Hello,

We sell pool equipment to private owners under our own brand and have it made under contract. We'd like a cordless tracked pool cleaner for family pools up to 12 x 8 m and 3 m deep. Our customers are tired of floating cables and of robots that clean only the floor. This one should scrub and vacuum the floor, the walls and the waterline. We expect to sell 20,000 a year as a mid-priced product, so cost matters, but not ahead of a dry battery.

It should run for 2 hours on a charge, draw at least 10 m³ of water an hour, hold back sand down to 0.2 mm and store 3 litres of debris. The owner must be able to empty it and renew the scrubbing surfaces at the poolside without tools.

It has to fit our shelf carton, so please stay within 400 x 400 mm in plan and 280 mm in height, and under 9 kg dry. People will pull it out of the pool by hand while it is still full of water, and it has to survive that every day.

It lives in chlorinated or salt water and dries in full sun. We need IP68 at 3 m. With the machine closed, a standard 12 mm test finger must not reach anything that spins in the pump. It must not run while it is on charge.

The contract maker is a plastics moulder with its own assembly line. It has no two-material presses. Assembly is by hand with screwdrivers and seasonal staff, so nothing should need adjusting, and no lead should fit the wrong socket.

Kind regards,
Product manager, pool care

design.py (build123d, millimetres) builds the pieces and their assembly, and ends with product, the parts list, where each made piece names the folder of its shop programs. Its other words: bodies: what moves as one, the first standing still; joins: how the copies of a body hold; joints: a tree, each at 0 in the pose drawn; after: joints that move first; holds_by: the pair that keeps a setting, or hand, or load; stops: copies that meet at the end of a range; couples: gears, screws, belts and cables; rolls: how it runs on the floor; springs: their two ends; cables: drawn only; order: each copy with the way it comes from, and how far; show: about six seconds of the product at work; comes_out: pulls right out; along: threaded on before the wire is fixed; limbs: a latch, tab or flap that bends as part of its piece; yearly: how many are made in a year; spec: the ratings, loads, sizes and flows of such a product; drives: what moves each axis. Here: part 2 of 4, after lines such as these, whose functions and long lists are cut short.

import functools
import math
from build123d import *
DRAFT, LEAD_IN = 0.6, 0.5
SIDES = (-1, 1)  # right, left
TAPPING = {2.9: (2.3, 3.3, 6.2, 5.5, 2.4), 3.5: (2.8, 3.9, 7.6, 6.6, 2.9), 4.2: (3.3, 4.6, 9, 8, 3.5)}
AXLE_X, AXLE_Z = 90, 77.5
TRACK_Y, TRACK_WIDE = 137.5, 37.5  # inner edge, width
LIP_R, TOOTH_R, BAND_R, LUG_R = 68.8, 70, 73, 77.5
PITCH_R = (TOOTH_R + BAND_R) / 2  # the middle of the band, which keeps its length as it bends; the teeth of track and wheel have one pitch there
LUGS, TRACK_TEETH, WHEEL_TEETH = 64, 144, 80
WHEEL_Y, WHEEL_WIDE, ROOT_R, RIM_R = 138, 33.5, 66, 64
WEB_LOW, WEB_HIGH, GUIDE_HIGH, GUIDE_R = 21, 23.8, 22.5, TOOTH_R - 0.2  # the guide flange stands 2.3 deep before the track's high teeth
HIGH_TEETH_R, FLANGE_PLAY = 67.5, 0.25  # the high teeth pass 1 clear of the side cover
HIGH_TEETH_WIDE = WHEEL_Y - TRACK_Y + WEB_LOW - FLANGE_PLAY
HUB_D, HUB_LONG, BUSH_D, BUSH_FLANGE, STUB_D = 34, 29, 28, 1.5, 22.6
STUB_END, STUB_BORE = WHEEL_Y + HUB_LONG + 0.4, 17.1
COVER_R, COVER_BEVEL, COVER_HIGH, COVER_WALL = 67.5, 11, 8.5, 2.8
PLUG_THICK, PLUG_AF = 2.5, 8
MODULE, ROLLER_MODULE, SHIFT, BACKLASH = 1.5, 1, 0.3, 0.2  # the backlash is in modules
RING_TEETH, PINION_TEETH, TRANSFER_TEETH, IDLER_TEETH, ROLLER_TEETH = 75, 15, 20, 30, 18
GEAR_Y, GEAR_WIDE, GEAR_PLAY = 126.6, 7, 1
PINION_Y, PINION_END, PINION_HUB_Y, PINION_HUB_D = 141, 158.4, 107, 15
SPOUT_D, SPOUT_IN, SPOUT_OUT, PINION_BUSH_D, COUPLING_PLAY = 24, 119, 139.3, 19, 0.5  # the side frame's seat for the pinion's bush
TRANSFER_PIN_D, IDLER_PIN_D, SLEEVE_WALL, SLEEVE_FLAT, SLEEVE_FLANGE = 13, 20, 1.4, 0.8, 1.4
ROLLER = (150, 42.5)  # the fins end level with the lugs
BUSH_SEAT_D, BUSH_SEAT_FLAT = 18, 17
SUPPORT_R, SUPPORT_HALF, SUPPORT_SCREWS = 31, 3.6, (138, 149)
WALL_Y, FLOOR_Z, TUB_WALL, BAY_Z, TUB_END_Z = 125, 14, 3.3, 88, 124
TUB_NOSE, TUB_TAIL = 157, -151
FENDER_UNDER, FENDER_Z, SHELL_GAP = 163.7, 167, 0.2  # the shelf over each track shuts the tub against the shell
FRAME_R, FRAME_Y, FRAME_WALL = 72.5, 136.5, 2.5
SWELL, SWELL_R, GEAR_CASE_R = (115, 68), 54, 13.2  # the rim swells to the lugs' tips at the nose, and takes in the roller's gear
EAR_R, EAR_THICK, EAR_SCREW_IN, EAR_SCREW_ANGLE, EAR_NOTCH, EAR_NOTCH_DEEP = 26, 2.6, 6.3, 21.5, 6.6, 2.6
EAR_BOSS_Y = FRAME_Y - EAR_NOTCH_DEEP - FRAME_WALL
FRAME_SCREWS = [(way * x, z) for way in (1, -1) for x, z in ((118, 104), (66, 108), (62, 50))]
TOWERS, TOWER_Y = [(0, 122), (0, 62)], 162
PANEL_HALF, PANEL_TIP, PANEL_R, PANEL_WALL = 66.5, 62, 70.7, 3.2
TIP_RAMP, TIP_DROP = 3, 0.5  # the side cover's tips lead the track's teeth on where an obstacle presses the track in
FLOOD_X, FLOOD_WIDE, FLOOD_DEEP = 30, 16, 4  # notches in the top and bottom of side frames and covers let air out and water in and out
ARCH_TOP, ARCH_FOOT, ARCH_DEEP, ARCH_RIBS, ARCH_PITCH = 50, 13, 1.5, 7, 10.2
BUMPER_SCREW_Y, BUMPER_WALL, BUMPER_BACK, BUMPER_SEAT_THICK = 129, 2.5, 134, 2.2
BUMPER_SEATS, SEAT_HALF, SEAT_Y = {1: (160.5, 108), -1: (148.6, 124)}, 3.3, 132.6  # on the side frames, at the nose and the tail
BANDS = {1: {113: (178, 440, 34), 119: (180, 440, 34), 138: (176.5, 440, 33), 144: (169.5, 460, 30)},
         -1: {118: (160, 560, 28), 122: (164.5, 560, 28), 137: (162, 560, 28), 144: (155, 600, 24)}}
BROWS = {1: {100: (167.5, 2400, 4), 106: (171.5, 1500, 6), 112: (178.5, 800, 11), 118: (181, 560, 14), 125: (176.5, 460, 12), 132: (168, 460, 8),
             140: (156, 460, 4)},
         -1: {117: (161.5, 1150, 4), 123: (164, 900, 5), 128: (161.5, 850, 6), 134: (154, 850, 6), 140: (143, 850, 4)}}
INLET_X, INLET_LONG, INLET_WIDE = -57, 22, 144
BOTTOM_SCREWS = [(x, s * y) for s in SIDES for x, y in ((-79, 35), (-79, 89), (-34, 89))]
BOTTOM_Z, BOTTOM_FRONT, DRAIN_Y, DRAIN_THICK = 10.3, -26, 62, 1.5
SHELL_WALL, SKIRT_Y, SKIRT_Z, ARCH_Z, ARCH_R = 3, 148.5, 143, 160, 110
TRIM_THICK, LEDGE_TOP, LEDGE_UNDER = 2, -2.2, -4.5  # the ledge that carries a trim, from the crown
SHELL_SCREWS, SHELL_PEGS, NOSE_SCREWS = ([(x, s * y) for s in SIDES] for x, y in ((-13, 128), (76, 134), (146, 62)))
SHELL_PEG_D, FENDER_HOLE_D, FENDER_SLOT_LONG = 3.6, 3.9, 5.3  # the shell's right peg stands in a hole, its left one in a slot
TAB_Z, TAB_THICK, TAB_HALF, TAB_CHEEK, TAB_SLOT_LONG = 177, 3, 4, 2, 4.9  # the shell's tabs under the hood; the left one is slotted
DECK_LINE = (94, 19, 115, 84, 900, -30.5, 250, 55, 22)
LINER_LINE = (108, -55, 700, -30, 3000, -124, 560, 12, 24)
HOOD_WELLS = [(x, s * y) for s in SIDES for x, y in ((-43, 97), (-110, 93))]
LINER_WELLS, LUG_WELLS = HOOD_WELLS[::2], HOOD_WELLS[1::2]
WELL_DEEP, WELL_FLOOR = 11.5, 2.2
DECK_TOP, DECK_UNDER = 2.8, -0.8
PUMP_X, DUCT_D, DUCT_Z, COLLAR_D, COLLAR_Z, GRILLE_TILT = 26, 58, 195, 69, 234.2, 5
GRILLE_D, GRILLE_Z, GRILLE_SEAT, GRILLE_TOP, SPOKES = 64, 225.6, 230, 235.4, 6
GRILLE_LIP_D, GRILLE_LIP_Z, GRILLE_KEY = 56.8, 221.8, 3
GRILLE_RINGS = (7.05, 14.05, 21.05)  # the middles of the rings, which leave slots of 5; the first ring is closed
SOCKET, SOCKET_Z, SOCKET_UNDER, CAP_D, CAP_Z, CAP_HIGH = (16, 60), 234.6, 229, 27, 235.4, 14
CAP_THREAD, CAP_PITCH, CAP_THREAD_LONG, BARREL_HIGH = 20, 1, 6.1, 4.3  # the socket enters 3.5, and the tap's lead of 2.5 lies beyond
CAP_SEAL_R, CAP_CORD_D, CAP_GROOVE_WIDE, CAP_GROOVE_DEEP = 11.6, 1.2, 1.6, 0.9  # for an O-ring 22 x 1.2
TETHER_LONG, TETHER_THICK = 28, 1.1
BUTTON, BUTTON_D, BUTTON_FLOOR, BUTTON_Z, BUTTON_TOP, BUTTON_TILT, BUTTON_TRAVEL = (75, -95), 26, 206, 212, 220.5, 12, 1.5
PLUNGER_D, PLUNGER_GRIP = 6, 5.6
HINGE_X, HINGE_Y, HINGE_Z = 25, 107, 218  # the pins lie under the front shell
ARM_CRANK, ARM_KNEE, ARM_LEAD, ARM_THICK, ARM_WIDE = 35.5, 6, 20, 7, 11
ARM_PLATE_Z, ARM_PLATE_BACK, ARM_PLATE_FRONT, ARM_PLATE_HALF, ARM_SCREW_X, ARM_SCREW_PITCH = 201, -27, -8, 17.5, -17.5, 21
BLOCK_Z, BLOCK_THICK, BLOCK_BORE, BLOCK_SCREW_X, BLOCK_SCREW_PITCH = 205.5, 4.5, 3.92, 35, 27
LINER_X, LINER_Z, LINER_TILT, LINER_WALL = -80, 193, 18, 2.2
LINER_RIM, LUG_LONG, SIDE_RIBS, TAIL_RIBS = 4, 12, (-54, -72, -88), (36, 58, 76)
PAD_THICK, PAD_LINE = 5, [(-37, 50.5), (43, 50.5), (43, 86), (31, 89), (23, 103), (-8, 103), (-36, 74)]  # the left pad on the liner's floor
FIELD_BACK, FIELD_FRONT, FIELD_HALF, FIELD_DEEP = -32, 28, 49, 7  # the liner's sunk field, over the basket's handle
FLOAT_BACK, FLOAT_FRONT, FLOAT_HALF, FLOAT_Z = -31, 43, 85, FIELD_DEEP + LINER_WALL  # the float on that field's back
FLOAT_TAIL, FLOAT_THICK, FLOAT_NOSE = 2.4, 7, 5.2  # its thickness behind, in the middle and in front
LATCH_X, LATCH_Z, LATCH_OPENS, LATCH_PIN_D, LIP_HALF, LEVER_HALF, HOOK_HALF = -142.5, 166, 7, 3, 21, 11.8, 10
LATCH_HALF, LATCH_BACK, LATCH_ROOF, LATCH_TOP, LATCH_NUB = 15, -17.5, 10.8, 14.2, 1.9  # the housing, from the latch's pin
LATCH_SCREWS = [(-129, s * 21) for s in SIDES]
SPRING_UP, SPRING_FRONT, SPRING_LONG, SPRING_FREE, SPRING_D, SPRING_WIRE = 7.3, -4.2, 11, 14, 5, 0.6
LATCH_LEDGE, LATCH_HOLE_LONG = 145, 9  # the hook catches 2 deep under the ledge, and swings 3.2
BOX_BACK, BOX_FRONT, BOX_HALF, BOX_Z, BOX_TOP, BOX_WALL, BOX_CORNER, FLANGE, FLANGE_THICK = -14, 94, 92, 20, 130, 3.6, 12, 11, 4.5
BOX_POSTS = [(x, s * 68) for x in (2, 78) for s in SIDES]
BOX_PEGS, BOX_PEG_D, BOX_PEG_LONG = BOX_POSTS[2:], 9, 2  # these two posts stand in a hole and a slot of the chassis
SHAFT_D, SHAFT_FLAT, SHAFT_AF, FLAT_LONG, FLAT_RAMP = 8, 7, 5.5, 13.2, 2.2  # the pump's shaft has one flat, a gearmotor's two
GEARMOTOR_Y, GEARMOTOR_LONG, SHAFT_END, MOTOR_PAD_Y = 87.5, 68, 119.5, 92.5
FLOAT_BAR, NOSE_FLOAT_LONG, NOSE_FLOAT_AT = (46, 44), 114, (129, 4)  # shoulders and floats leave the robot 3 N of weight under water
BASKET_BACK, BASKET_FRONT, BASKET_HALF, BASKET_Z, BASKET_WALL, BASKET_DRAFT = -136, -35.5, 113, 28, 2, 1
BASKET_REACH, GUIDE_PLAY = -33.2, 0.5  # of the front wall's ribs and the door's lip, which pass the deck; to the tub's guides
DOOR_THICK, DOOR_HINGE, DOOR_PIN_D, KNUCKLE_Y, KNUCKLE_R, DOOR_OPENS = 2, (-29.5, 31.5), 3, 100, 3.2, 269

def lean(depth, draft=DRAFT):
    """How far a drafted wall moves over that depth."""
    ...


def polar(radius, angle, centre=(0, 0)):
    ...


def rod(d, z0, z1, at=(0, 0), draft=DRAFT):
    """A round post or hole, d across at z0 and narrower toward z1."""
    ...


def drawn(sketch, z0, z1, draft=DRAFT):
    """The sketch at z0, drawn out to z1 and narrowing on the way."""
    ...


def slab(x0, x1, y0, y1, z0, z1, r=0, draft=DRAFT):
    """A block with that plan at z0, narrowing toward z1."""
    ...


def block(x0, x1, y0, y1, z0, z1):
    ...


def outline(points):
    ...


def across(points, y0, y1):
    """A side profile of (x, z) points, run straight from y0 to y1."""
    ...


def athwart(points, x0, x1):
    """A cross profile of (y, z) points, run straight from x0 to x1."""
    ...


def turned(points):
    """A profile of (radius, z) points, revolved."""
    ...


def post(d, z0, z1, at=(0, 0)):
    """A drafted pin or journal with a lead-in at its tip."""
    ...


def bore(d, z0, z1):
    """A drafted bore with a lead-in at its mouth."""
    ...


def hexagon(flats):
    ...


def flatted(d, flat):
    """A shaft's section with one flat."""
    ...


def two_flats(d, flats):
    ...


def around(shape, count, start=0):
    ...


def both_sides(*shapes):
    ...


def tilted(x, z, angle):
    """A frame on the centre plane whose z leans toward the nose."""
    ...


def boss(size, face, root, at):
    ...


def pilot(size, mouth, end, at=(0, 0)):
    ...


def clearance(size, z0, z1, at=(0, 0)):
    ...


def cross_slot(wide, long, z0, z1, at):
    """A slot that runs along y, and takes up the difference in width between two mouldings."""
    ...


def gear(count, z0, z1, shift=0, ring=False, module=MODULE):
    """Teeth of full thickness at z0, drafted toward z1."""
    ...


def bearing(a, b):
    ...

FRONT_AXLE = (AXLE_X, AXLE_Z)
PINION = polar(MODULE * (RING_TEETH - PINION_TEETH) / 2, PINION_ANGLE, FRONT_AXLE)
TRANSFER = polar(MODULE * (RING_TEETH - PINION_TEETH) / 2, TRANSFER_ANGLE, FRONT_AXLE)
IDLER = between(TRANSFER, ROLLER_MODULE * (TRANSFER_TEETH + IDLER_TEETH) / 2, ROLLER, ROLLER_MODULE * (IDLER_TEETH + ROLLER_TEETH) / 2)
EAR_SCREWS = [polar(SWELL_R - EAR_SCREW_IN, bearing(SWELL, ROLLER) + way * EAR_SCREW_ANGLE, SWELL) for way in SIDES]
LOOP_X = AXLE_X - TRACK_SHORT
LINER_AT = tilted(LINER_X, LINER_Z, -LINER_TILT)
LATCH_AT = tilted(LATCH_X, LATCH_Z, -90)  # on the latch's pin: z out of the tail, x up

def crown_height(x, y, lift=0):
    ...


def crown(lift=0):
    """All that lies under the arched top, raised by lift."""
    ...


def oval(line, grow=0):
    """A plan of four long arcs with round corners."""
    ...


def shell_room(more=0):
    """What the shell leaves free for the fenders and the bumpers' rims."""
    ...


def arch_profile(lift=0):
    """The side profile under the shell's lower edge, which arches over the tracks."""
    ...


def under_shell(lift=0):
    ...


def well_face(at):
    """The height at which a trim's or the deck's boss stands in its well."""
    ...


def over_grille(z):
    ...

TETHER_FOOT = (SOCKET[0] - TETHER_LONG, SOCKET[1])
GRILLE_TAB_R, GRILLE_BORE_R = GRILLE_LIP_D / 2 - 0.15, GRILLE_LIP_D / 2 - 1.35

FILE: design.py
def grille_bowl():
    """The room of the grille's rings and spokes."""
    seat = GRILLE_SEAT - GRILLE_Z
    return turned([(0, 0), (GRILLE_BORE_R - 3, 0), (GRILLE_BORE_R, seat), (GRILLE_BORE_R + 1, seat), (GRILLE_BORE_R + 1, 20), (0, 20)])


def make_grille():
    """Three tabs snap under the duct's lip, and a key keeps the jet from turning it."""
    r, tab_r, bore_r, high = GRILLE_D / 2, GRILLE_TAB_R, GRILLE_BORE_R, GRILLE_TOP - GRILLE_Z + 4
    barb, seat = GRILLE_LIP_Z - GRILLE_Z - 0.1, GRILLE_SEAT - GRILLE_Z
    tab = turned([(bore_r + 0.3, barb - 2.2), (tab_r - 0.3, barb - 2.2), (tab_r + 0.6, barb - 0.5), (tab_r + 0.6, barb), (tab_r, barb), (tab_r, seat),
                  (bore_r, seat)])
    with BuildPart() as grille:
        add(turned([(bore_r, seat), (r, seat), (r - 0.2, high), (bore_r + 0.2, high)]))
        add([turned([(mid - 1, 0), (mid + 1, 0), (mid + 0.75, high), (mid - 0.75, high)]) for mid in GRILLE_RINGS])
        add(rod(2 * GRILLE_RINGS[0], 0, 2.2))  # closes the centre
        add(around(slab(GRILLE_RINGS[0], r - 2, -1, 1, 0, high, draft=1) & grille_bowl(), SPOKES))
        add(around(tab & slab(0, r, -5, 5, seat, -10, draft=1), 3, 30)
            + [block(-GRILLE_KEY / 2, GRILLE_KEY / 2, bore_r + 0.3, 30.5, seat - 1.8, seat)])
        add(over_grille(GRILLE_TOP).moved(Pos(-PUMP_X, 0, -GRILLE_Z)), mode=Mode.SUBTRACT)
    return grille.part


def make_cap(tapped=True):
    """Screws on to the charging socket, M20 x 1, and squeezes an O-ring on its flange; it is tapped after moulding."""
    with BuildPart() as cap:
        add(rod(CAP_D, 0, CAP_HIGH, draft=1))
        fillet(cap.edges().sort_by(Axis.Z)[-1], 1.5)
        add(around(rod(2.4, CAP_HIGH + 1, 2, (CAP_D / 2 + 0.3, 0), 1), 16, 11.25), mode=Mode.SUBTRACT)
        add([rod(CAP_THREAD - CAP_PITCH + lean(CAP_HIGH), 0, CAP_HIGH - 2.4),
             make_ring(2 * CAP_SEAL_R - CAP_GROOVE_WIDE, 2 * CAP_SEAL_R + CAP_GROOVE_WIDE, CAP_GROOVE_DEEP)]
            + [rod(CAP_THREAD, 0, CAP_THREAD_LONG, draft=0)] * tapped, mode=Mode.SUBTRACT)
        add([boss(2.9, CAP_THREAD_LONG + 1.5 * CAP_PITCH, CAP_HIGH - 1, (0, 0)), rod(4.4, CAP_HIGH - 1, CAP_HIGH + TETHER_THICK + 0.2)])
        add(pilot(2.9, CAP_HIGH + TETHER_THICK + 0.2, 8.3), mode=Mode.SUBTRACT)
    return cap.part


TETHER_DROP = CAP_Z + CAP_HIGH - crown_height(*TETHER_FOOT, DECK_UNDER)


def make_tether():
    with BuildPart() as tether:
        with BuildSketch(Plane.XZ) as strap:
            x, low = -TETHER_LONG, -TETHER_DROP - 0.3
            Polygon((-3, TETHER_THICK), (x - 0.55, TETHER_THICK), (x - 0.55, low), (x - 1.3, low), (x - 0.4, low - 2.5), (x + 0.4, low - 2.5),
                    (x + 1.3, low),
                    (x + 0.55, low), (x + 0.55, 0), (-3, 0), align=None)
            fillet(strap.vertices().filter_by(lambda v: v.Y > 1 and v.X < -10), 3.1)
            fillet(strap.vertices().filter_by(lambda v: abs(v.Y) < 0.01 and v.X < -10), 2)
        extrude(amount=1.5, both=True)
        add(rod(7.4, 0, TETHER_THICK, draft=0))
        add(rod(4.6, 0, TETHER_THICK, draft=0), mode=Mode.SUBTRACT)
    return tether.part


def make_button():
    """Of tinted, translucent PC: the switch's light shows through it."""
    high = BUTTON_TOP - BUTTON_Z
    above = lambda z: block(-30, 30, -30, 30, 0, 20).moved(tilted(0, z, BUTTON_TILT))
    with BuildPart() as button:
        add(rod(BUTTON_D, 0, high + 4, draft=1) - above(high))
        fillet(button.faces().sort_by(Axis.Z)[-1].edges(), 1.2)
        add((rod(BUTTON_D - 4, 0, high + 4, draft=1) - above(high - 2.2)) - rod(10.2, high + 4, 0, draft=1), mode=Mode.SUBTRACT)
        add(rod(PLUNGER_D - 0.1, 0, PLUNGER_GRIP, draft=0), mode=Mode.SUBTRACT)  # takes the switch's knurled stem
    return button.part


# ---------------------------------------------------------------- Hood fittings

def liner_floor(lift):
    return block(-100, 100, -150, 150, -60, lift).moved(LINER_AT)


def liner_height(x):
    return LINER_Z + (x - LINER_X) * math.tan(math.radians(LINER_TILT))


def liner_field(wall=0):
    """The sunk field, or with wall the boss that it makes inside the liner."""
    return slab(FIELD_BACK - wall, FIELD_FRONT + wall, -FIELD_HALF - wall, FIELD_HALF + wall, -1, FIELD_DEEP + wall, r=8 + wall,
                draft=22).moved(LINER_AT)


def liner_seat(at):
    """The face for a screw's head; at the tail it is the end of a long lug."""
    return well_face(at) - 2 * WELL_FLOOR - LUG_LONG * (at in LUG_WELLS)


def liner_plan(inset=0):
    """The liner's walls, or with an inset what lies within them."""
    return drawn(oval(LINER_LINE, -inset), 226, 165, 1) - drawn(oval(DECK_LINE, 7 + inset), 165, 230, 1)


def liner_recess():
    """What the rim stands round: the floor with the pads, and the sunk field."""
    within = drawn(oval(LINER_LINE, -LINER_WALL - 1.8), 226, 165, -0.6) - drawn(oval(DECK_LINE, 6.6 + LINER_WALL), 165, 230, -0.6)
    return (within & liner_floor(0)) + (liner_field() - liner_floor(-0.5))


def liner_ribs():
    """On the left: gussets from the liner's edge out under the hood, and from the long lug up to the floor."""
    under = liner_height
    ribs = [slab(x - 1, x + 1, 100, 125, 226, 170) & athwart([(104, under(x) - 2), (108, under(x) - 2), (119, under(x) + 9), (119, 226), (104, 226)], -130, 0)
            for x in SIDE_RIBS]
    for y in TAIL_RIBS:
        x = LINER_LINE[5] + y ** 2 / (2 * LINER_LINE[6])
        ribs.append(slab(-135, -110, y - 1, y + 1, 205, 170)
                    & across([(x + 2, under(x) - 3), (x, under(x) - 3), (x - 5, under(x) + 7), (x - 5, 205), (x + 2, 205)], 0, 120))
    lug = LUG_WELLS[-1]
    gusset = slab(0, 12, -0.9, 0.9, 188, 165) & across([(0, liner_seat(lug)), (4, liner_seat(lug)), (11, 184), (11, 188), (0, 188)], -5, 5)
    return ribs + [gusset.moved(Pos(*lug) * Rot(0, 0, turn)) & liner_floor(1) for turn in (40, -110)]


@functools.cache
def make_hood_liner():
    """A tray with a raised rim, edge ribs, and two long lugs at the tail."""
    with BuildPart() as liner:
        add(liner_plan() - [liner_floor(-LINER_RIM), liner_recess()])
        add(both_sides(*liner_ribs()))
        add(crown(LEDGE_UNDER - 0.6), mode=Mode.INTERSECT)
        with BuildPart(mode=Mode.SUBTRACT):
            add(liner_plan(LINER_WALL))
            add([liner_floor(LINER_WALL), liner_field(LINER_WALL)]
                + both_sides(slab(-130, -30, 69, 70.8, 175, 225) & liner_floor(7)), mode=Mode.SUBTRACT)
            add([rod(12.4, 175, well_face(at) - WELL_FLOOR, at) for at in LINER_WELLS], mode=Mode.SUBTRACT)
        add([rod(13, 230, well_face(at) - WELL_FLOOR, at) for at in LUG_WELLS], mode=Mode.SUBTRACT)
        add([rod(9.4, liner_height(at[0]) + LINER_WALL / 2, end, at, 1) for at in LUG_WELLS for end in (well_face(at) - WELL_FLOOR, liner_seat(at) - 2)])
        add([rod(7.6, 175, liner_seat(at), at) for at in LINER_WELLS] + [rod(6.2, liner_seat(at) - 3, liner_seat(at), at, 2) for at in LUG_WELLS]
            + [rod(3.3, liner_seat(at) - 1, well_face(at), at, -DRAFT) for at in HOOD_WELLS], mode=Mode.SUBTRACT)
    return liner.part


def make_hood_float():
    """It fills the liner's hollow, high above the battery, and so keeps the robot upright; it lies in the liner's frame."""
    with BuildPart() as foam:
        with BuildSketch(Plane.XZ):
            with BuildLine():
                back = ThreePointArc((FLOAT_BACK - 1, FLOAT_Z + FLOAT_TAIL), ((FLOAT_BACK + FLOAT_FRONT) / 2, FLOAT_Z + FLOAT_THICK),
                                     (FLOAT_FRONT + 1, FLOAT_Z + FLOAT_NOSE))
                Polyline(back @ 1, (FLOAT_FRONT + 1, FLOAT_Z), (FLOAT_BACK - 1, FLOAT_Z), back @ 0)
            make_face()
        extrude(amount=FLOAT_HALF, both=True)
        add(slab(FLOAT_BACK, FLOAT_FRONT, -FLOAT_HALF, FLOAT_HALF, FLOAT_Z, FLOAT_Z + FLOAT_THICK + 1, r=12, draft=3), mode=Mode.INTERSECT)
    return foam.part


def make_left_float_pad():
    """Closed-cell foam with a dimpled face; it lies in the liner's frame."""
    with BuildPart() as pad:
        with BuildSketch() as plan:
            Polygon(*PAD_LINE, align=None)
            fillet(plan.vertices(), 7)
        add(drawn(plan.sketch, 0, -PAD_THICK - 1, 8))
        face = pad.faces().sort_by(Axis.Z)[0]
        dimple = turned([(0, 1), (0.9, 1), (1.9, 0), (0, 0)])
        spots = [Vector(5.5 * i + 2.75 * (j % 2), 4.8 * j - 1.5, -PAD_THICK - 1) for j in range(11, 22) for i in range(-7, 8)]
        add([dimple.moved(Pos(at)) for at in spots if face.is_inside(at) and face.outer_wire().distance_to(at) > 3.2], mode=Mode.SUBTRACT)
    return pad.part


def make_right_float_pad():
    with BuildPart() as pad:
        add(make_left_float_pad())
        mirror(about=Plane.XZ, mode=Mode.REPLACE)
    return pad.part


def arm_bar(half, short=0):
    """A straight stem from the plate, and a crank from its end up to the pin; half thick to each side of their middle line, and short of both ends."""
    knee, root = Vector(*polar(ARM_CRANK, ARM_LEAD - 90)), Vector(ARM_PLATE_FRONT - HINGE_X, ARM_PLATE_Z - HINGE_Z - 4.5)
    with BuildSketch() as bar:
        with BuildLine():
            FilletPolyline(knee.normalized() * 2 * short, knee, root + (knee - root).normalized() * short / 2, radius=ARM_KNEE)
            offset(amount=half)
        make_face()
    return bar.sketch


def make_hinge_arm():
    """A T of plate and grooved stem; its own z lies along the pin and its y is up."""
    top, back, front = ARM_PLATE_Z - HINGE_Z, ARM_PLATE_BACK - HINGE_X, ARM_PLATE_FRONT - HINGE_X
    with BuildSketch() as profile:
        add(arm_bar(ARM_THICK / 2))
        Circle(4.5)
    with BuildPart() as arm:
        add([drawn(profile.sketch, 0, ARM_WIDE / 2), slab(back, front, top - 3.2, top + 1, 0, ARM_PLATE_HALF) & block(-60, 0, -30, top, 0, 20),
             drawn(outline([(back + 2, top - 2.5), (front - 1, top - 7.5), (front - 1, top - 2.5)]), 0, 1.6)])
        fillet(arm.edges().filter_by(Axis.Y).group_by(Axis.Z)[-1], 3)
        add([drawn(arm_bar(1.2, 3), ARM_WIDE / 2 + 0.1, 1.8, 2), rod(4.3, ARM_WIDE, 0),
             clearance(3.5, -1, 4).moved(Pos(ARM_SCREW_X - HINGE_X, top, ARM_SCREW_PITCH / 2) * Rot(90, 0, 0))], mode=Mode.SUBTRACT)
        mirror(about=Plane.XY)
    return arm.part

def make_hinge_block():
    """Its origin is on the hinge pin."""
    base, x = BLOCK_Z - HINGE_Z, BLOCK_SCREW_X - HINGE_X
    with BuildPart() as bracket:
        with BuildSketch(Plane.XZ) as cheek:
            Polygon((-4.8, base), (x + 4, base), (x + 3.9, base + 6), (3, 4.5), (-4.5, 4.5), align=None)
            fillet(cheek.vertices().group_by(Axis.Y)[-1], 4)
        extrude(amount=10, both=True)
        add(slab(-20, 30, ARM_WIDE / 2 + 0.2, ARM_WIDE / 2 + 3.6, base, 6), mode=Mode.INTERSECT)
        mirror(about=Plane.XZ)
        add(slab(x - 5.5, x + 5.5, -BLOCK_SCREW_PITCH / 2 - 4.5, BLOCK_SCREW_PITCH / 2 + 4.5, base, base + BLOCK_THICK, r=4)
            - block(0, x - 0.6, -ARM_WIDE / 2 - 0.2, ARM_WIDE / 2 + 0.2, base, 0))
        add([clearance(3.5, base, base + BLOCK_THICK, (x, k * BLOCK_SCREW_PITCH / 2)) for k in (-1, 1)]
            + [rod(BLOCK_BORE, -10, 10, draft=0).moved(Rot(90, 0, 0))], mode=Mode.SUBTRACT)
    return bracket.part


# The latch in its own frame, as (up, out): the lever's face from the lip down, its back, and the hook from the lever's foot down
LEVER_FACE = [(6, 0.8), (5.7, 10.8), (3, 12.5), (-1, 8.6), (-12.4, 10.1), (-20.3, 13.4)]
LEVER_BACK = [(-20.4, 11.2), (-12.2, 7.9), (-4.5, 6.4), (-0.2, 6.4), (2.8, 9.5), (3.6, 9.2), (3.85, 0.8)]
HOOK = [(-17.8, 11.5), LEVER_BACK[0], (-20.5, 4.9), (-29.8, 4.7), (-29.9, 3.6), (-26.9, 0.5), (-26.15, 0.5), (-26.1, 2.7), (-18, 2.7)]
LIP_END = (-1, 3.5)
SPIGOT_GAP = SPRING_UP * math.sin(math.radians(LATCH_OPENS))  # the spring's two spigots meet when the latch is open


def latch_pin_hole(d):
    return rod(d, -LATCH_HALF - 1, LATCH_HALF + 1, draft=0).moved(Rot(90, 0, 0))


def spring_spigot(root, way):
    return post(SPRING_D - 2 * SPRING_WIRE - 0.3, root - way * 0.5, root + way * (SPRING_LONG - SPIGOT_GAP) / 2, (SPRING_UP, 0))


def between_latch_cheeks(inside=0):
    """The room of the lever's arm, or from inside outward that of its left lug."""
    return slab(-10, 20, inside or -LEVER_HALF, LEVER_HALF, 11, SPRING_FRONT - 1)


def make_latch_lever():
    """A finger under the lip swings the hook out from under the bumper's ledge, and then lifts the hood; a ramp lets it fall shut."""
    wide = slab(-40, 20, -LIP_HALF, LIP_HALF, SPRING_FRONT, 14, draft=1)
    with BuildPart() as lever:
        add(across(LEVER_FACE + LEVER_BACK, -30, 30) & wide)
        add(across([*LEVER_FACE[:4], LIP_END], -30, 30) & (wide - slab(-40, 20, 2 - LIP_HALF, LIP_HALF - 2, 0, 14, draft=1)))  # the lip's ends
        # The arm for the spring, the lugs for the pin, and the hook
        arm = [LEVER_FACE[0], (6.1, -2), (LATCH_ROOF - 0.6, -2), (LATCH_ROOF - 0.6, SPRING_FRONT), (4, SPRING_FRONT), LEVER_BACK[-1]]
        lug = [(4.5, -3.4), (-1.8, -3.4), (-3.3, -1.8), (-3.5, 7.2), (3, 10.6), (4.5, 10)]
        add([across(arm, -30, 30) & between_latch_cheeks(), spring_spigot(SPRING_FRONT, -1),
             across(HOOK, -30, 30) & slab(-40, 0, -HOOK_HALF, HOOK_HALF, 12, 0)] + both_sides(across(lug, -30, 30) & between_latch_cheeks(LEVER_HALF - 3)))
        add(latch_pin_hole(LATCH_PIN_D + 0.25), mode=Mode.SUBTRACT)
    return lever.part


def latch_screw_holes():
    return [clearance(2.9, LATCH_Z + LATCH_ROOF - 1, LATCH_Z + LATCH_TOP + 1, at).moved(LATCH_AT.inverse()) for at in LATCH_SCREWS]


def make_latch_housing():
    """Its roof ends in the nub over the lip; its cheeks carry the pin and stop the lever, and its back seats the spring."""
    stop, low = LEVER_BACK[2][1], LEVER_BACK[2][0]
    cheek = across([(low, LATCH_BACK), (low + 0.3, stop), (-2, stop), (-1, 3.6), (2.9, 3.2), (3.1, -1.5), (LATCH_ROOF + 1, -1.5),
                    (LATCH_ROOF + 1, LATCH_BACK)], -30, 30)
    with BuildPart() as housing:
        add(slab(LATCH_ROOF, LATCH_TOP, -LATCH_HALF, LATCH_HALF, LATCH_BACK, LATCH_NUB))
        chamfer(housing.edges().group_by(Axis.Z)[-1].sort_by(Axis.X)[-1], 1.6)
        # Ears for the screws, cheeks and back
        add([slab(LATCH_ROOF, LATCH_TOP, -25.5, 25.5, LATCH_BACK, LATCH_BACK + 8), spring_spigot(SPRING_FRONT - SPRING_LONG, 1),
             slab(2, LATCH_ROOF + 1, 1 - LATCH_HALF, LATCH_HALF - 1, LATCH_BACK, SPRING_FRONT - SPRING_LONG)]
            + both_sides(cheek & slab(-10, 20, LEVER_HALF + 0.1, LATCH_HALF, LATCH_BACK, 8)))
        add([latch_pin_hole(LATCH_PIN_D - 0.08), *latch_screw_holes()], mode=Mode.SUBTRACT)
    return housing.part


def make_latch_spring():
    return make_ring(SPRING_D - 2 * SPRING_WIRE, SPRING_D, SPRING_LONG)


# ---------------------------------------------------------------- Chassis, frames and bumpers

def frame_profile(inset=0):
    """The outline of a side frame's rim: the track's loop, which swells round the roller's gear."""
    with BuildSketch() as profile:
        with Locations((0, AXLE_Z)):
            SlotCenterToCenter(2 * AXLE_X, 2 * (FRAME_R - inset))
        for centre, r, blend in ((SWELL, SWELL_R, 40), (ROLLER, GEAR_CASE_R, 6)):
            with Locations(Location(centre, 150)):
                Circle(r - inset)
            fillet(profile.vertices().filter_by(lambda v: abs(math.dist((v.X, v.Y), centre) - r + inset) < 0.01), blend + inset)
    return profile.sketch


def ear_profile():
    """The thin cheek over the roller's end; it begins in the frame's rim."""
    with BuildSketch() as profile:
        with Locations(Location(ROLLER, 150)):
            Circle(EAR_R)
        add(frame_profile(FRAME_WALL / 2), mode=Mode.SUBTRACT)
    return profile.sketch


def ear_notches(wall=0):
    """The notches in the rim in which the screws beside the ear lie, or with wall what stands round them."""
    r, high = EAR_NOTCH / 2 + wall, FRAME_Y - WALL_Y
    notch = slab(-r, 20, -r, r, high, high - EAR_NOTCH_DEEP - wall, r=r - 0.2)
    return [notch.moved(Pos(*at) * Rot(0, 0, bearing(SWELL, at))) for at in EAR_SCREWS]


def tub(inset=0, half=WALL_Y):
    """The tub's side profile run across, with the roller's bay under its nose."""
    with BuildPart() as hull:
        with BuildSketch(Plane.XZ) as profile:
            Polygon((TUB_TAIL - 1.5, 190), (TUB_TAIL + 1.5, 56), (-114, FLOOR_Z), (102, FLOOR_Z), (105, 66), (126, BAY_Z), (TUB_NOSE - 0.6, BAY_Z),
                    (TUB_NOSE + 1, 190), align=None)
            fillet(profile.vertices().filter_by(lambda v: v.Y < 70), 12)
            fillet(profile.vertices().filter_by(lambda v: abs(v.Y - BAY_Z) < 0.01), 4)
            if inset:
                offset(amount=-inset)
        extrude(amount=half, both=True)
    return hull.part


def between_cheeks():
    return slab(-260, 260, 2 - WALL_Y, WALL_Y - 2, -20, 200, draft=0.55)


def tub_room(inset=TUB_WALL):
    return tub(inset) & slab(-260, 260, inset - 0.5 - WALL_Y, WALL_Y + 0.5 - inset, 190, 0, draft=0.55)


def under_fender():
    """The room over the right track."""
    return drawn(arch_profile(FENDER_UNDER - ARCH_Z + lean(80)), 200, WALL_Y - 5).moved(Location(Plane.XZ))


DOOR_Z = BASKET_Z - DOOR_THICK


def tub_top():
    """All that lies under the tub's upper edge."""
    end = [(BUMPER_BACK - 0.7, 175), (BUMPER_BACK - 0.4, 135), (143, TUB_END_Z), (200, TUB_END_Z), (200, -30)]
    return across(end + [(-x, z) for x, z in end[::-1]], -200, 200) & under_shell(FENDER_Z - ARCH_Z)


def inlet(grow, z0, z1, draft=DRAFT):
    return slab(INLET_X - INLET_LONG / 2 - grow, INLET_X + INLET_LONG / 2 + grow, -INLET_WIDE / 2 - grow, INLET_WIDE / 2 + grow, z0, z1, r=6 + grow,
                draft=draft)


def gear_pins():
    """For the transfer gear and the idler: place, the diameter that the gear runs on, and the y at which it ends."""
    return (TRANSFER, TRANSFER_PIN_D, PINION_END - 1), (IDLER, IDLER_PIN_D, FRAME_Y - FRAME_WALL - 0.2)


def sleeve_core(d, z0, z1, play=0):
    """The pin inside a gear's sleeve, with a flat that keeps the sleeve from turning."""
    inside = d - 2 * SLEEVE_WALL + play
    return drawn(flatted(inside, inside - SLEEVE_FLAT), z0, z1)


def side_holes():
    """What the right slide forms through the wall; z points outward."""
    inner = WALL_Y - 4.5
    return ([pilot(3.5, FRAME_Y - FRAME_WALL, inner, at) for at in FRAME_SCREWS] + [pilot(2.9, EAR_BOSS_Y, inner, at) for at in EAR_SCREWS]
            + [bore(SPOUT_D + 0.3, WALL_Y, inner).moved(Pos(*PINION)), drawn(flatted(BUSH_SEAT_D, BUSH_SEAT_FLAT), WALL_Y + 1, inner).moved(Pos(*ROLLER))]
            + [rod(d - 8, end + 1, WALL_Y, at) for at, d, end in gear_pins()])


def basket_guides(floor):
    """On the left: ribs that set the basket over the intake, each with a lead-in at its top."""
    front, back = BASKET_FRONT + GUIDE_PLAY, BASKET_BACK - GUIDE_PLAY
    ramp = athwart([(BASKET_HALF, 0), (BASKET_HALF, 104), (WALL_Y, 128), (WALL_Y, 0)], -140, 0)
    return [slab(front, front + 3.6, 107, WALL_Y - 1, floor, 135) & across([(front, 0), (front, 118), (front + 2.2, 135), (0, 135), (0, 0)], 100, 130),
            (slab(TUB_TAIL, back, 58.5, 61.5, DOOR_Z + 10, 120) & across([(-160, 0), (-130, 0), (-130, 90), (-147, 120), (-160, 120)], 50, 70)) & tub(1),
            *[slab(x - 1.7, x + 1.7, BASKET_HALF + 1, WALL_Y - 1, floor, 120) & ramp for x in (-105, -60)]]


@functools.cache
def make_chassis():
    on_right = lambda shapes: both_sides(*[shape.moved(Location(Plane.XZ)) for shape in shapes])
    floor = FLOOR_Z + TUB_WALL
    fender = (shell_room() & block(-BUMPER_BACK, BUMPER_BACK, -170, 1 - WALL_Y, SKIRT_Z, FENDER_Z + 3)) - under_fender()
    with BuildPart() as chassis:
        add([tub()] + both_sides(fender))
        add(tub_top(), mode=Mode.INTERSECT)
        add(block(-140, -115, -WALL_Y - 2, WALL_Y + 2, SKIRT_Z + 1, FENDER_Z + 3) - shell_room(), mode=Mode.SUBTRACT)  # where the hood leans in
        seat_x, seat_z = BUMPER_SEATS[-1]
        add(both_sides(block(-160, 0.3 - seat_x, WALL_Y - 2, WALL_Y + 1, seat_z - 6, seat_z + 6)), mode=Mode.SUBTRACT)  # for the tail bumper's bosses
        add([boss(3.5, TAB_Z, FENDER_Z - 1, at) for at in SHELL_SCREWS])
        add(drawn(frame_profile(), -WALL_Y, WALL_Y, 0).moved(Location(Plane.XZ)) - between_cheeks())
        add(tub_room(), mode=Mode.SUBTRACT)
        # Outside: bosses for the side frames, a blade that clocks each in its rear stub, and pins for the gears' sleeves
        blade = post(STUB_BORE + 0.05, WALL_Y, FRAME_Y + 4) & slab(-1.5, 1.5, -10, 10, WALL_Y, FRAME_Y + 4)
        add(on_right([boss(3.5, FRAME_Y - FRAME_WALL, WALL_Y, at) for at in FRAME_SCREWS] + [blade.moved(Pos(-AXLE_X, AXLE_Z))]
                     + [boss(2.9, EAR_BOSS_Y, WALL_Y, at) for at in EAR_SCREWS]
                     + [sleeve_core(d, WALL_Y, end).moved(Pos(*at)) for at, d, end in gear_pins()]))
        # Inside: the intake's collar, rests and guides for the basket, pads for the motor box
        add([inlet(2.5, floor - 1, DOOR_Z)] + [rod(15, floor - 1, BOX_Z, at) for at in BOX_POSTS]
            + [boss(3.5, DOOR_Z - 1, floor - 1, at) for at in BOTTOM_SCREWS])
        add(both_sides(slab(-112, -36, 104, 106.4, floor - 1, DOOR_Z), *basket_guides(floor - 1),
                       *[slab(x - 1.6, x + 1.6, 116, WALL_Y - 1, floor - 1, 110) for x in (10, 85)]))
        add(on_right(side_holes()), mode=Mode.SUBTRACT)
        r, peg_end = BOX_PEG_D / 2 + 0.05, BOX_Z - BOX_PEG_LONG - 0.3
        add([slab(x - r, x + r, y - r - more, y + r + more, BOX_Z, peg_end, r=r - 0.1) for (x, y), more in zip(BOX_PEGS, (0, 0.5))], mode=Mode.SUBTRACT)
        add([inlet(0, FLOOR_Z - 1, DOOR_Z + 1)] + [clearance(4.2, FLOOR_Z - 1, BOX_Z, at) for at in BOX_POSTS]
            + [pilot(3.5, FLOOR_Z, DOOR_Z, at) for at in BOTTOM_SCREWS]
            + [clearance(2.9, BAY_Z - 1, BAY_Z + 4, (x, 0)) for x in SUPPORT_SCREWS] + [pilot(3.5, TAB_Z, TAB_Z - 11.2, at) for at in SHELL_SCREWS]
            + [rod(FENDER_HOLE_D, ARCH_Z - 1, FENDER_Z + 1, SHELL_PEGS[0], 0),
               cross_slot(FENDER_HOLE_D, FENDER_SLOT_LONG, ARCH_Z - 1, FENDER_Z + 1, SHELL_PEGS[1])], mode=Mode.SUBTRACT)
        add([slab(-104, -89, s * DRAIN_Y + y - 5, s * DRAIN_Y + y + 5, FLOOR_Z - 1, floor + 1, r=2) for s in SIDES for y in range(-35, 36, 14)],
            mode=Mode.SUBTRACT)  # drains
    return chassis.part


def on_bumper_seat(way):
    """The middle of a side frame's seat for the front (1) or tail (-1) bumper; z points out of it."""
    x, z = BUMPER_SEATS[way]
    return Pos(way * x, z, BUMPER_SCREW_Y - WALL_Y) * Rot(0, way * 90, 0)


def bumper_pilots():
    return [pilot(3.5, 0, -12).moved(on_bumper_seat(way)) for way in BUMPER_SEATS]


def frame_room(inset):
    """The hollow of a side frame, of its stubs and of its towers."""
    high = FRAME_Y - WALL_Y
    return ([drawn(frame_profile(inset), 0, high - inset) - ear_notches(inset)]
            + [rod(STUB_BORE + 2.2 * (FRAME_WALL - inset), high - inset - 1, STUB_END - WALL_Y - 1.5 - inset, (x, AXLE_Z)) for x in (-AXLE_X, AXLE_X)]
            + [rod(15.5 - 2 * inset, high - inset - 1, TOWER_Y - WALL_Y - inset, at) for at in TOWERS])


def flood_notches(middle, half, rim):
    """Four notches in a rim that lies at that z, half above and below the middle."""
    return [slab(x - FLOOD_WIDE / 2, x + FLOOD_WIDE / 2, y - 3.5, y + 3.5, rim, rim + FLOOD_DEEP, draft=5)
            for x in (-FLOOD_X, FLOOD_X) for y in (middle - half + 1, middle + half - 1)]


def spout_bore(more=0):
    return rod(PINION_BUSH_D + more, SPOUT_OUT - WALL_Y, SPOUT_IN - WALL_Y)


@functools.cache
def make_side_frame_right():
    """Gear case, axle stubs and the pinion's seat, which is also its dowel in the chassis; its own z points outward and its y is up."""
    high, end = FRAME_Y - WALL_Y, STUB_END - WALL_Y
    axles = [(x, AXLE_Z) for x in (-AXLE_X, AXLE_X)]
    with BuildPart() as frame:
        add([drawn(frame_profile(), 0, high), drawn(ear_profile(), 0, EAR_THICK)])
        # Axle stubs with their thrust collars, and towers for the side cover
        add([post(STUB_D, high, end, at) for at in axles] + [rod(HUB_D, high - 1, WHEEL_Y - WALL_Y - 0.3, at) for at in axles]
            + [rod(15.5, high, TOWER_Y - WALL_Y, at) for at in TOWERS])
        add(frame_room(FRAME_WALL), mode=Mode.SUBTRACT)
        add([boss(4.2, end - 17, end - 2, at) for at in axles] + [post(6.7, high - 1, GEAR_Y - WALL_Y + 1, ROLLER)])
        add([post(SPOUT_D + 2 * lean(high - 1), high - 1, SPOUT_IN - WALL_Y, PINION), rod(SPOUT_D, high - 1, SPOUT_OUT - WALL_Y, PINION)])
        # Seats for the bumpers' screws
        add([slab(way * (x - 13), way * x, z - SEAT_HALF, z + SEAT_HALF, 0, SEAT_Y - WALL_Y, draft=0) for way, (x, z) in BUMPER_SEATS.items()]
            + [slab(way * (x - 13), way * (x - 6), z - SEAT_HALF, z + SEAT_HALF, 0, high - 1, draft=0) & drawn(frame_profile(1), 0, high)
               for way, (x, z) in BUMPER_SEATS.items()])
        add([pilot(4.2, end, end - 18, at) for at in axles] + [drawn(hexagon(PLUG_AF + 0.2), end, end - 1.5).moved(Pos(*at)) for at in axles]
            + bumper_pilots(), mode=Mode.SUBTRACT)
        add([clearance(3.5, high - 3, high + 1, at) for at in FRAME_SCREWS] + [clearance(3.5, high, TOWER_Y - WALL_Y + 1, at) for at in TOWERS]
            + [spout_bore().moved(Pos(*PINION)), rod(27.4, high - 3, high + 1, TRANSFER, 0)] + flood_notches(AXLE_Z, FRAME_R, 0), mode=Mode.SUBTRACT)
        add(ear_notches() + [clearance(2.9, EAR_BOSS_Y - WALL_Y, high, at) for at in EAR_SCREWS], mode=Mode.SUBTRACT)
    return frame.part


def make_side_frame_left():
    with BuildPart() as frame:
        add(make_side_frame_right())
        mirror(about=Plane.YZ, mode=Mode.REPLACE)
    return frame.part


def panel_profile(inset=0, short=0):
    with BuildSketch() as profile:
        Rectangle(2 * (PANEL_TIP - inset - short), 2 * (PANEL_HALF - inset))
        if not inset:
            for way in SIDES:
                end = profile.edges().sort_by(Axis.X)[0 if way < 0 else -1]
                chamfer(end.vertices(), TIP_DROP, TIP_RAMP, reference=end)
        with Locations(Location((-AXLE_X, 0), 180), (AXLE_X, 0)):
            Circle(PANEL_R + inset, mode=Mode.SUBTRACT)
    return profile.sketch


def make_side_cover():
    """The waisted panel between the wheels; its origin is on its face, level with the axles."""
    deep = TRACK_Y + TRACK_WIDE - FRAME_Y
    with BuildPart() as cover:
        add(drawn(panel_profile(), -deep, 0))
        add([drawn(panel_profile(2.1, 8), -deep, -PANEL_WALL)] + flood_notches(0, PANEL_HALF, -deep), mode=Mode.SUBTRACT)
        towers, face = [(x, z - AXLE_Z) for x, z in TOWERS], TOWER_Y - TRACK_Y - TRACK_WIDE
        add([boss(3.5, face, -1, at) for at in towers])
        add([pilot(3.5, face, -1.3, at) for at in towers], mode=Mode.SUBTRACT)
        # The sunk arch with its ribs
        with BuildSketch() as arch:
            foot, top = ARCH_FOOT - AXLE_Z, ARCH_TOP - AXLE_Z
            with BuildLine():
                dome = ThreePointArc((-25.5, top - 10), (0, top), (25.5, top - 10))
                RadiusArc(dome @ 1, (56, foot), -(PANEL_R + 4))
                Line((56, foot), (-56, foot))
                RadiusArc((-56, foot), dome @ 0, -(PANEL_R + 4))
            make_face()
            fillet(arch.vertices().group_by(Axis.Y)[0], 3)
        ribs = [across([(x - 2.7, -2), (x - 1.1, -0.3), (x + 1.1, -0.3), (x + 2.7, -2)], -80, 0)
                for x in (ARCH_PITCH * (k - ARCH_RIBS // 2) for k in range(ARCH_RIBS))]
        add(drawn(arch.sketch, 0, -ARCH_DEEP, 42) - ribs, mode=Mode.SUBTRACT)
    return cover.part


def bumper_plan(z, reach, bow, corner, half, inset):
    with BuildSketch(Plane.XY.offset(z)) as plan:
        with Locations(Location((reach - bow, 0), 180)):
            Circle(bow)
        back, front = half - inset + lean(BUMPER_BACK - 90, 1), half - inset - lean(200 - BUMPER_BACK, 1)
        Polygon((90, -back), (200, -front), (200, front), (90, back), align=None, mode=Mode.INTERSECT)
        fillet(plan.vertices().group_by(Axis.X)[-1], corner - inset)
    return plan.sketch.wire()


def bumper_loft(rows, half, inset, ruled):
    """A body through those rows; with an inset it is the room inside, and runs out below."""
    levels = list(rows)
    near = zip(levels[:1] + levels[:-1], levels[1:] + levels[-1:])
    walls = [inset * math.hypot(1, (rows[a][0] - rows[b][0]) / (a - b)) for a, b in near]
    return Solid.make_loft([bumper_plan(z - (0.1 * inset if z == levels[0] else 0), rows[z][0] - wall, *rows[z][1:], half, inset)
                            for z, wall in zip(levels, walls)], ruled)


@functools.cache
def bumper_body(way, inset=0):
    """A band that sweeps round under the shell's edge, on a brow that rolls over the side frames and tucks under. +x is outward."""
    with BuildPart() as body:
        add([bumper_loft(BANDS[way], FRAME_Y + 0.6, inset, True), bumper_loft(BROWS[way], FRAME_Y, inset, False)])
        add(slab(inset - SKIRT_Z, -80, -150, 150, BUMPER_BACK - inset, 200).moved(Rot(0, 90, 0)), mode=Mode.INTERSECT)
    return body.part


def bumper_mouth(grow=0):
    """The end of the tub's opening, through which the basket lifts."""
    return slab(100, 140.2 + grow, -117 - grow, 117 + grow, 136, 160, r=16 + grow, draft=0)


def behind_bumper(way):
    """The room of the side frames, and of their seats."""
    x, z = BUMPER_SEATS[way]
    return [rod(2 * FRAME_R + 0.8, -170, 170, FRONT_AXLE, 0).moved(Location(Plane.XZ)),
            *both_sides(slab(-z - SEAT_HALF - 0.7, -70, WALL_Y - 0.8, SEAT_Y + 0.7, 130, x).moved(Rot(0, 90, 0)))]


def bumper_screw_places(way):
    x, z = BUMPER_SEATS[way]
    return [Pos(x + BUMPER_SEAT_THICK, s * BUMPER_SCREW_Y, z) * Rot(0, 90, 0) for s in SIDES]


def bumper_screw_wells(way):
    """The heads lie sunk in the brow."""
    return [rod(TAPPING[3.5][3] + 0.8, 0, 20, draft=-2).moved(place) for place in bumper_screw_places(way)]


CHEEK_Y = (WALL_Y - TUB_WALL, WALL_Y - 0.8)


def over_bumper(way, more=0):
    """The shell's room over the front (1) or tail (-1) bumper, as the bumper sees it."""
    return shell_room(more).moved(Rot(0, 0, 90 - 90 * way)) & block(BUMPER_BACK, 180, -160, 160, SKIRT_Z - 1.5, 170)


def under_arch(lift, y):
    """What lies under the shell's arch, raised by lift, and to the left of y."""
    side = outline([(120, y - lean(BUMPER_BACK - 120)), (180, y + lean(180 - BUMPER_BACK)), (180, 170), (120, 170)])
    return rod(2 * (ARCH_R + lift), -200, 200, (AXLE_X, ARCH_Z - ARCH_R), 0).moved(Location(Plane.XZ)) & drawn(side, 130, 180, 0)


def behind_rims(way, floor=SKIRT_Z - 0.9):
    """The hollows under the ends of the fenders and, at the tail, behind the corners' rims."""
    over_ledge = across([(120, floor), (180, floor + lean(60)), (180, 180), (120, 180)], 0, 170)
    rooms = ([under_arch(FENDER_UNDER - ARCH_Z + 0.8, CHEEK_Y[1])] if way > 0
             else [under_arch(9, CHEEK_Y[1]), (under_arch(3, 80) - under_arch(9, CHEEK_Y[0])) & over_bumper(way, 2.2)])
    return both_sides(*[room & over_ledge for room in rooms])


def bumper_rib(x, y0, y1, z0, z1):
    """A rib of that section at its free edge x, which thickens toward the bumper's face."""
    return slab(-z0, -z1, y0, y1, x, 190, draft=-DRAFT).moved(Rot(0, 90, 0))


def bumper(way):
    """With the tub and the fenders it shuts the pump's chamber, so that the water must come through the basket."""
    inner, outer = CHEEK_Y
    with BuildPart() as guard:
        add(bumper_body(way))
        # The ends of the fenders and, at the tail, rims inside the hood's corners
        rim = under_arch(FENDER_Z - ARCH_Z, inner) if way > 0 else under_arch(2, 84)
        add(both_sides((rim & over_bumper(way)) - behind_rims(way, SKIRT_Z - 3)[0]))
        add([bumper_body(way, BUMPER_WALL), bumper_mouth(), *behind_rims(way)], mode=Mode.SUBTRACT)
        # A shelf on the tub's edge, a cheek on each of its side walls, ribs under the ledge, and bosses for the screws
        shelf = bumper_rib((TUB_NOSE if way > 0 else -TUB_TAIL) - TUB_WALL, -inner - 1, inner + 1, TUB_END_Z + 0.1, TUB_END_Z + 2)
        walls = both_sides(bumper_rib(BUMPER_BACK, inner, outer - 0.4, TUB_END_Z + 0.4, SKIRT_Z),
                           bumper_rib(TUB_NOSE - TUB_WALL + 0.5 if way > 0 else 144, 105.2, 106.8, TUB_END_Z + 0.6, SKIRT_Z))
        bosses = [rod(11.4, -BUMPER_SEAT_THICK, 20, draft=-2).moved(place) for place in bumper_screw_places(way)]
        add([wall & bumper_body(way, BUMPER_WALL / 2) for wall in (shelf, *walls, *bosses)])
        add(behind_bumper(way) + bumper_screw_wells(way) + [clearance(3.5, -3, 1).moved(place) for place in bumper_screw_places(way)],
            mode=Mode.SUBTRACT)
    return guard.part


NOSE_PAD_Z = SKIRT_Z - 3.2


def make_front_bumper():
    """It is screwed under the front shell, and comes off with it."""
    with BuildPart() as guard:
        add(bumper(1))
        add([bumper_rib(x - 5, y - 5, y + 5, NOSE_PAD_Z + lean(5), SKIRT_Z) & bumper_body(1, BUMPER_WALL / 2) for x, y in NOSE_SCREWS])
        add([bumper_rib(TUB_NOSE - TUB_WALL + 0.5, y - 0.8, y + 0.8, TUB_END_Z + 1, SKIRT_Z) & bumper_body(1, BUMPER_WALL / 2) for x, y in NOSE_SCREWS])
        add([rod(8, SKIRT_Z - 1, SKIRT_Z, at) for at in NOSE_SCREWS])
        add([clearance(3.5, NOSE_PAD_Z - 0.1, SKIRT_Z, at) for at in NOSE_SCREWS], mode=Mode.SUBTRACT)
    return guard.part


def latch_hole():
    """The latch's hook goes through it, and catches under its inner edge."""
    return slab(LATCH_LEDGE, LATCH_LEDGE + LATCH_HOLE_LONG, -HOOK_HALF - 1.5, HOOK_HALF + 1.5, SKIRT_Z - BUMPER_WALL - 0.6, SKIRT_Z + 1, r=1, draft=-1)


def ledge_notches():
    return both_sides(drawn(outline([(138, 36), (144, 39), (144, 81), (138, 84)]), 136, 145, 0))


def make_tail_bumper():
    """Its ledge has a hole for the hood's latch, and a wide notch on each side."""
    with BuildPart() as guard:
        add(bumper(-1))
        add([latch_hole(), *ledge_notches()], mode=Mode.SUBTRACT)
        add(both_sides(block(146, 153, 60, 66, SKIRT_Z - 1, SKIRT_Z)))  # the hood rests on these
    return guard.part


def make_bottom_cover():
    """The intake's mouth, with guard bars and two vanes that lead dirt to it; it clamps the drain flaps."""
    top = FLOOR_Z - DRAIN_THICK + 0.2
    with BuildPart() as cover:
        add(slab(-86, BOTTOM_FRONT, -118, 118, BOTTOM_Z, top, r=6))
        add([slab(-71.5, -27, -117, 117, top, FLOOR_Z, r=5) - slab(-69.5, -29, -115, 115, top, FLOOR_Z, r=3, draft=0), inlet(2.4, top, FLOOR_Z)]
            + [rod(7, top, FLOOR_Z, at) for at in BOTTOM_SCREWS])
        add(inlet(2, BOTTOM_Z, FLOOR_Z, 28), mode=Mode.SUBTRACT)
        add([slab(INLET_X - 14, INLET_X + 14, y - 1, y + 1, FLOOR_Z, BOTTOM_Z) for y in (-24, 24)])
        add(both_sides(slab(0, 46, -1, 1, BOTTOM_Z, BOTTOM_Z - 4, draft=2).moved(Pos(-71, 77, 0) * Rot(0, 0, 52))))
        add([clearance(3.5, BOTTOM_Z - 1, FLOOR_Z, at) for at in BOTTOM_SCREWS], mode=Mode.SUBTRACT)
    return cover.part


DRAIN_X, DRAIN_SIZE, DRAIN_HOLE_D = -89.5, (36, 92), 7.2
DRAIN_HOLES = [(x - DRAIN_X, y - DRAIN_Y) for x, y in BOTTOM_SCREWS[3:5]]


def make_drain_flap():
    with BuildPart() as flap:
        with BuildSketch():
            RectangleRounded(*DRAIN_SIZE, 3)
            with Locations(*DRAIN_HOLES):
                Circle(DRAIN_HOLE_D / 2, mode=Mode.SUBTRACT)
        extrude(amount=DRAIN_THICK)
    return flap.part


def make_nose_float():
    with BuildPart() as foam:
        Box(*FLOAT_BAR, NOSE_FLOAT_LONG, align=(Align.CENTER, Align.CENTER, Align.MIN))
    return foam.part


# ---------------------------------------------------------------- Tracks, wheels, gears and roller

def on_loop(share, radius):
    """The place between the axles and the outward direction at that share of the loop, clockwise from the middle of the top, measured on the track's line of that radius."""
    half = 2 * LOOP_X + math.pi * radius
    laps, run = divmod(2 * half * share + LOOP_X, half)
    angle = 90 - math.degrees(max(run - 2 * LOOP_X, 0) / radius)
    return Rot(0, 0, 180 * laps) * Pos(min(run - LOOP_X, LOOP_X), 0) * Rot(0, 0, angle)

@functools.cache
def make_track():
    """An endless band with lugs outside; inside, teeth that are high up to a groove for the wheels' guide flange and low beyond it, and a lip at the outer edge."""
    with BuildPart() as lug:
        with BuildSketch():
            Polygon((BAND_R - 1, -2.8), (LUG_R, -1.9), (LUG_R, 1.9), (BAND_R - 1, 2.8), align=None)
        extrude(amount=TRACK_WIDE - 0.6)
        chamfer(lug.edges().group_by(Axis.Z)[-1].sort_by(Axis.X)[-1], 1.8)
    section, inset = outline([(TOOTH_R + 1, 1.8), (HIGH_TEETH_R, 1.05), (HIGH_TEETH_R, -1.05), (TOOTH_R + 1, -1.8)]), WHEEL_Y - TRACK_Y
    tooth = drawn(section, 0, inset + WHEEL_WIDE + 0.4, 0)
    with BuildPart() as track:
        with BuildSketch():
            SlotCenterToCenter(2 * LOOP_X, 2 * BAND_R)
        extrude(amount=TRACK_WIDE)
        with BuildSketch():
            SlotCenterToCenter(2 * LOOP_X, 2 * TOOTH_R)
        extrude(amount=inset + WHEEL_WIDE + 0.4, mode=Mode.SUBTRACT)
        add([lug.part.moved(on_loop(k / LUGS, BAND_R)) for k in range(LUGS)]
            + [tooth.moved(on_loop(k / TRACK_TEETH, PITCH_R)) for k in range(TRACK_TEETH)])
        with BuildSketch(Plane.XY.offset(HIGH_TEETH_WIDE)):
            SlotCenterToCenter(2 * LOOP_X, 2 * LIP_R)
        extrude(amount=TRACK_WIDE, mode=Mode.SUBTRACT)
        with BuildSketch(Plane.XY.offset(HIGH_TEETH_WIDE)):
            SlotCenterToCenter(2 * LOOP_X, 2 * TOOTH_R)
        extrude(amount=GUIDE_HIGH - WEB_LOW + 2 * FLANGE_PLAY, mode=Mode.SUBTRACT)
    return track.part


def rim_teeth(z0, z1):
    """The teeth that drive the track, drafted from z0."""
    wires = []
    for z, thin in ((z0, 0.05), (z1, 0.05 + lean(z1 - z0))):
        corners = ((ROOT_R, -1.45), (TOOTH_R, -0.95), (TOOTH_R, 0.95), (ROOT_R, 1.45))
        wires.append(Wire.make_polygon([(*polar(r - thin, 360 * k / WHEEL_TEETH + math.degrees((w - math.copysign(thin, w)) / r)), z)
                                        for k in range(WHEEL_TEETH) for r, w in corners]))
    return Solid.make_loft(wires, ruled=True)


BEAD_Z, TAB_R = 26.5, RIM_R - 0.9


def hub_bore(more=0):
    return rod(BUSH_D + more, BUSH_FLANGE, HUB_LONG)


@functools.cache
def make_rear_wheel():
    with BuildPart() as wheel:
        add([rim_teeth(WEB_LOW, 0), rod(2 * GUIDE_R, WEB_LOW, GUIDE_HIGH, draft=0), rim_teeth(WEB_LOW, WHEEL_WIDE)])
        # Hollow from both sides; the outer side has a bead for the cover
        add([rod(2 * RIM_R, 0, WEB_LOW),
             turned([(0, WEB_HIGH), (RIM_R - 0.1, WEB_HIGH), (RIM_R, BEAD_Z), (RIM_R - 0.7, BEAD_Z), (RIM_R - 0.7, BEAD_Z + 1),
                     (RIM_R + 0.1, WHEEL_WIDE), (0, WHEEL_WIDE)])], mode=Mode.SUBTRACT)
        add([rod(HUB_D + 0.4, WEB_LOW, BUSH_FLANGE), rod(HUB_D, WEB_HIGH, HUB_LONG)])
        # Four spokes, each with two ribs
        add([rib for start in (-9, 9) for rib in around(slab(HUB_D / 2 - 1, 58, -0.9, 0.9, WEB_HIGH, WEB_HIGH + 4), 4, start)])
        with BuildSketch(Plane.XY.offset(WEB_LOW)) as windows:
            Circle(51)
            Circle(24, mode=Mode.SUBTRACT)
            Rectangle(120, 23, mode=Mode.SUBTRACT)
            Rectangle(23, 120, mode=Mode.SUBTRACT)
            fillet(windows.vertices(), 5)
        extrude(amount=WEB_HIGH - WEB_LOW, dir=(0, 0, 1), mode=Mode.SUBTRACT)
        add(hub_bore(), mode=Mode.SUBTRACT)
    return wheel.part


@functools.cache
def make_front_wheel():
    """The rear wheel with a ring gear on its web."""
    low = PINION_Y - WHEEL_Y + 1
    with BuildPart() as wheel:
        add(make_rear_wheel())
        add(rod(2 * RIM_R - 6, WEB_LOW, low) - gear(RING_TEETH, WEB_LOW, low, SHIFT, ring=True))
    return wheel.part


def make_wheel_bush():
    """Pressed into the hub, and shut in between the stub's collar and the hub plug."""
    with BuildPart() as bush:
        add([rod(HUB_D, 0, BUSH_FLANGE, draft=0), hub_bore(0.08)])
        add(bore(STUB_D + 0.25, 0, HUB_LONG), mode=Mode.SUBTRACT)
        chamfer(bush.edges().group_by(Axis.Z)[-1], 0.5)
    return bush.part


def make_hub_plug():
    """Its hexagon keeps the wheel from turning it, and the screw with it."""
    with BuildPart() as plug:
        add([rod(HUB_D, 0, PLUG_THICK, draft=2), drawn(hexagon(PLUG_AF), 0, -1.3, 2)])
        add(clearance(4.2, -2, PLUG_THICK), mode=Mode.SUBTRACT)
    return plug.part


def pry_notch():
    return slab(TAB_R - 3, COVER_R + 2, -5, 5, 0, 1.2, draft=5).moved(Rot(0, 0, 180))


def make_wheel_cover():
    """Six tabs snap 0.4 deep behind the bead in the wheel's rim, and it is prised off at a notch; its origin is on the rim's end."""
    r, barb, flat = TAB_R, BEAD_Z - WHEEL_WIDE - 0.1, COVER_R - COVER_BEVEL
    tab = turned([(r - 1.2, 0), (r, 0), (r, barb), (r + 0.6, barb), (r + 0.7, barb - 0.3), (r + 0.7, barb - 0.7), (r - 0.1, barb - 2.2),
                  (r - 1.08, barb - 2.2)])
    with BuildPart() as cover:
        with BuildSketch(Plane.XZ):
            Polygon((0, COVER_HIGH), (flat, COVER_HIGH), (COVER_R - 0.1, 3.5), (COVER_R, 0), (r - 1.2, 0), (r - 1.5, 2.9),
                    (flat - 0.6, COVER_HIGH - COVER_WALL), (0, COVER_HIGH - COVER_WALL), align=None)
        revolve(axis=Axis.Z)
        add(around(tab & slab(0, COVER_R, -6, 6, 0, -12, draft=1), 6, 30))
        add(pry_notch(), mode=Mode.SUBTRACT)
    return cover.part


def make_drive_pinion():
    """It runs in its own bush, and the wheel's web keeps it in. Its socket floats on the shaft's two flats, so that the motor gives torque only."""
    start, end, seat = PINION_Y - PINION_HUB_Y, PINION_END - PINION_HUB_Y, SHAFT_END + 0.3 - PINION_HUB_Y
    more = COUPLING_PLAY + 2 * lean(seat)
    with BuildPart() as pinion:
        add([post(PINION_HUB_D, start, 0), gear(PINION_TEETH, start, end, SHIFT)])
        add([drawn(two_flats(SHAFT_D + more, SHAFT_AF + more), 0, seat), bore(SHAFT_D + 0.2, 0, 0.6), rod(8.6, end, seat + 3), rod(13.2, end, start + 4)],
            mode=Mode.SUBTRACT)
    return pinion.part


def make_pinion_bush():
    """Pressed into the side frame, close behind the pinion's teeth."""
    out, top = SPOUT_OUT - WALL_Y, PINION_Y - 0.3 - WALL_Y
    with BuildPart() as bush:
        add([rod(SPOUT_D - 2, out, top, draft=2), spout_bore(0.08)])
        add(bore(PINION_HUB_D + 0.2, top, SPOUT_IN - WALL_Y), mode=Mode.SUBTRACT)
        chamfer(bush.edges().group_by(Axis.Z)[0], LEAD_IN)
    return bush.part


def gear_sleeve(d, end):
    """The wearing face of a gear's pin, which is changed with the gear; the gear runs against its flange."""
    with BuildPart() as sleeve:
        add([post(d, 0, end - WALL_Y), rod(d + 4, 0, SLEEVE_FLANGE, draft=2)])
        add([sleeve_core(d, 0, end - WALL_Y, 0.2), bore(d - 2 * SLEEVE_WALL - 0.1, 0, 0.6)], mode=Mode.SUBTRACT)
    return sleeve.part


def make_transfer_sleeve():
    return gear_sleeve(*gear_pins()[0][1:])


def make_idler_sleeve():
    return gear_sleeve(*gear_pins()[1][1:])
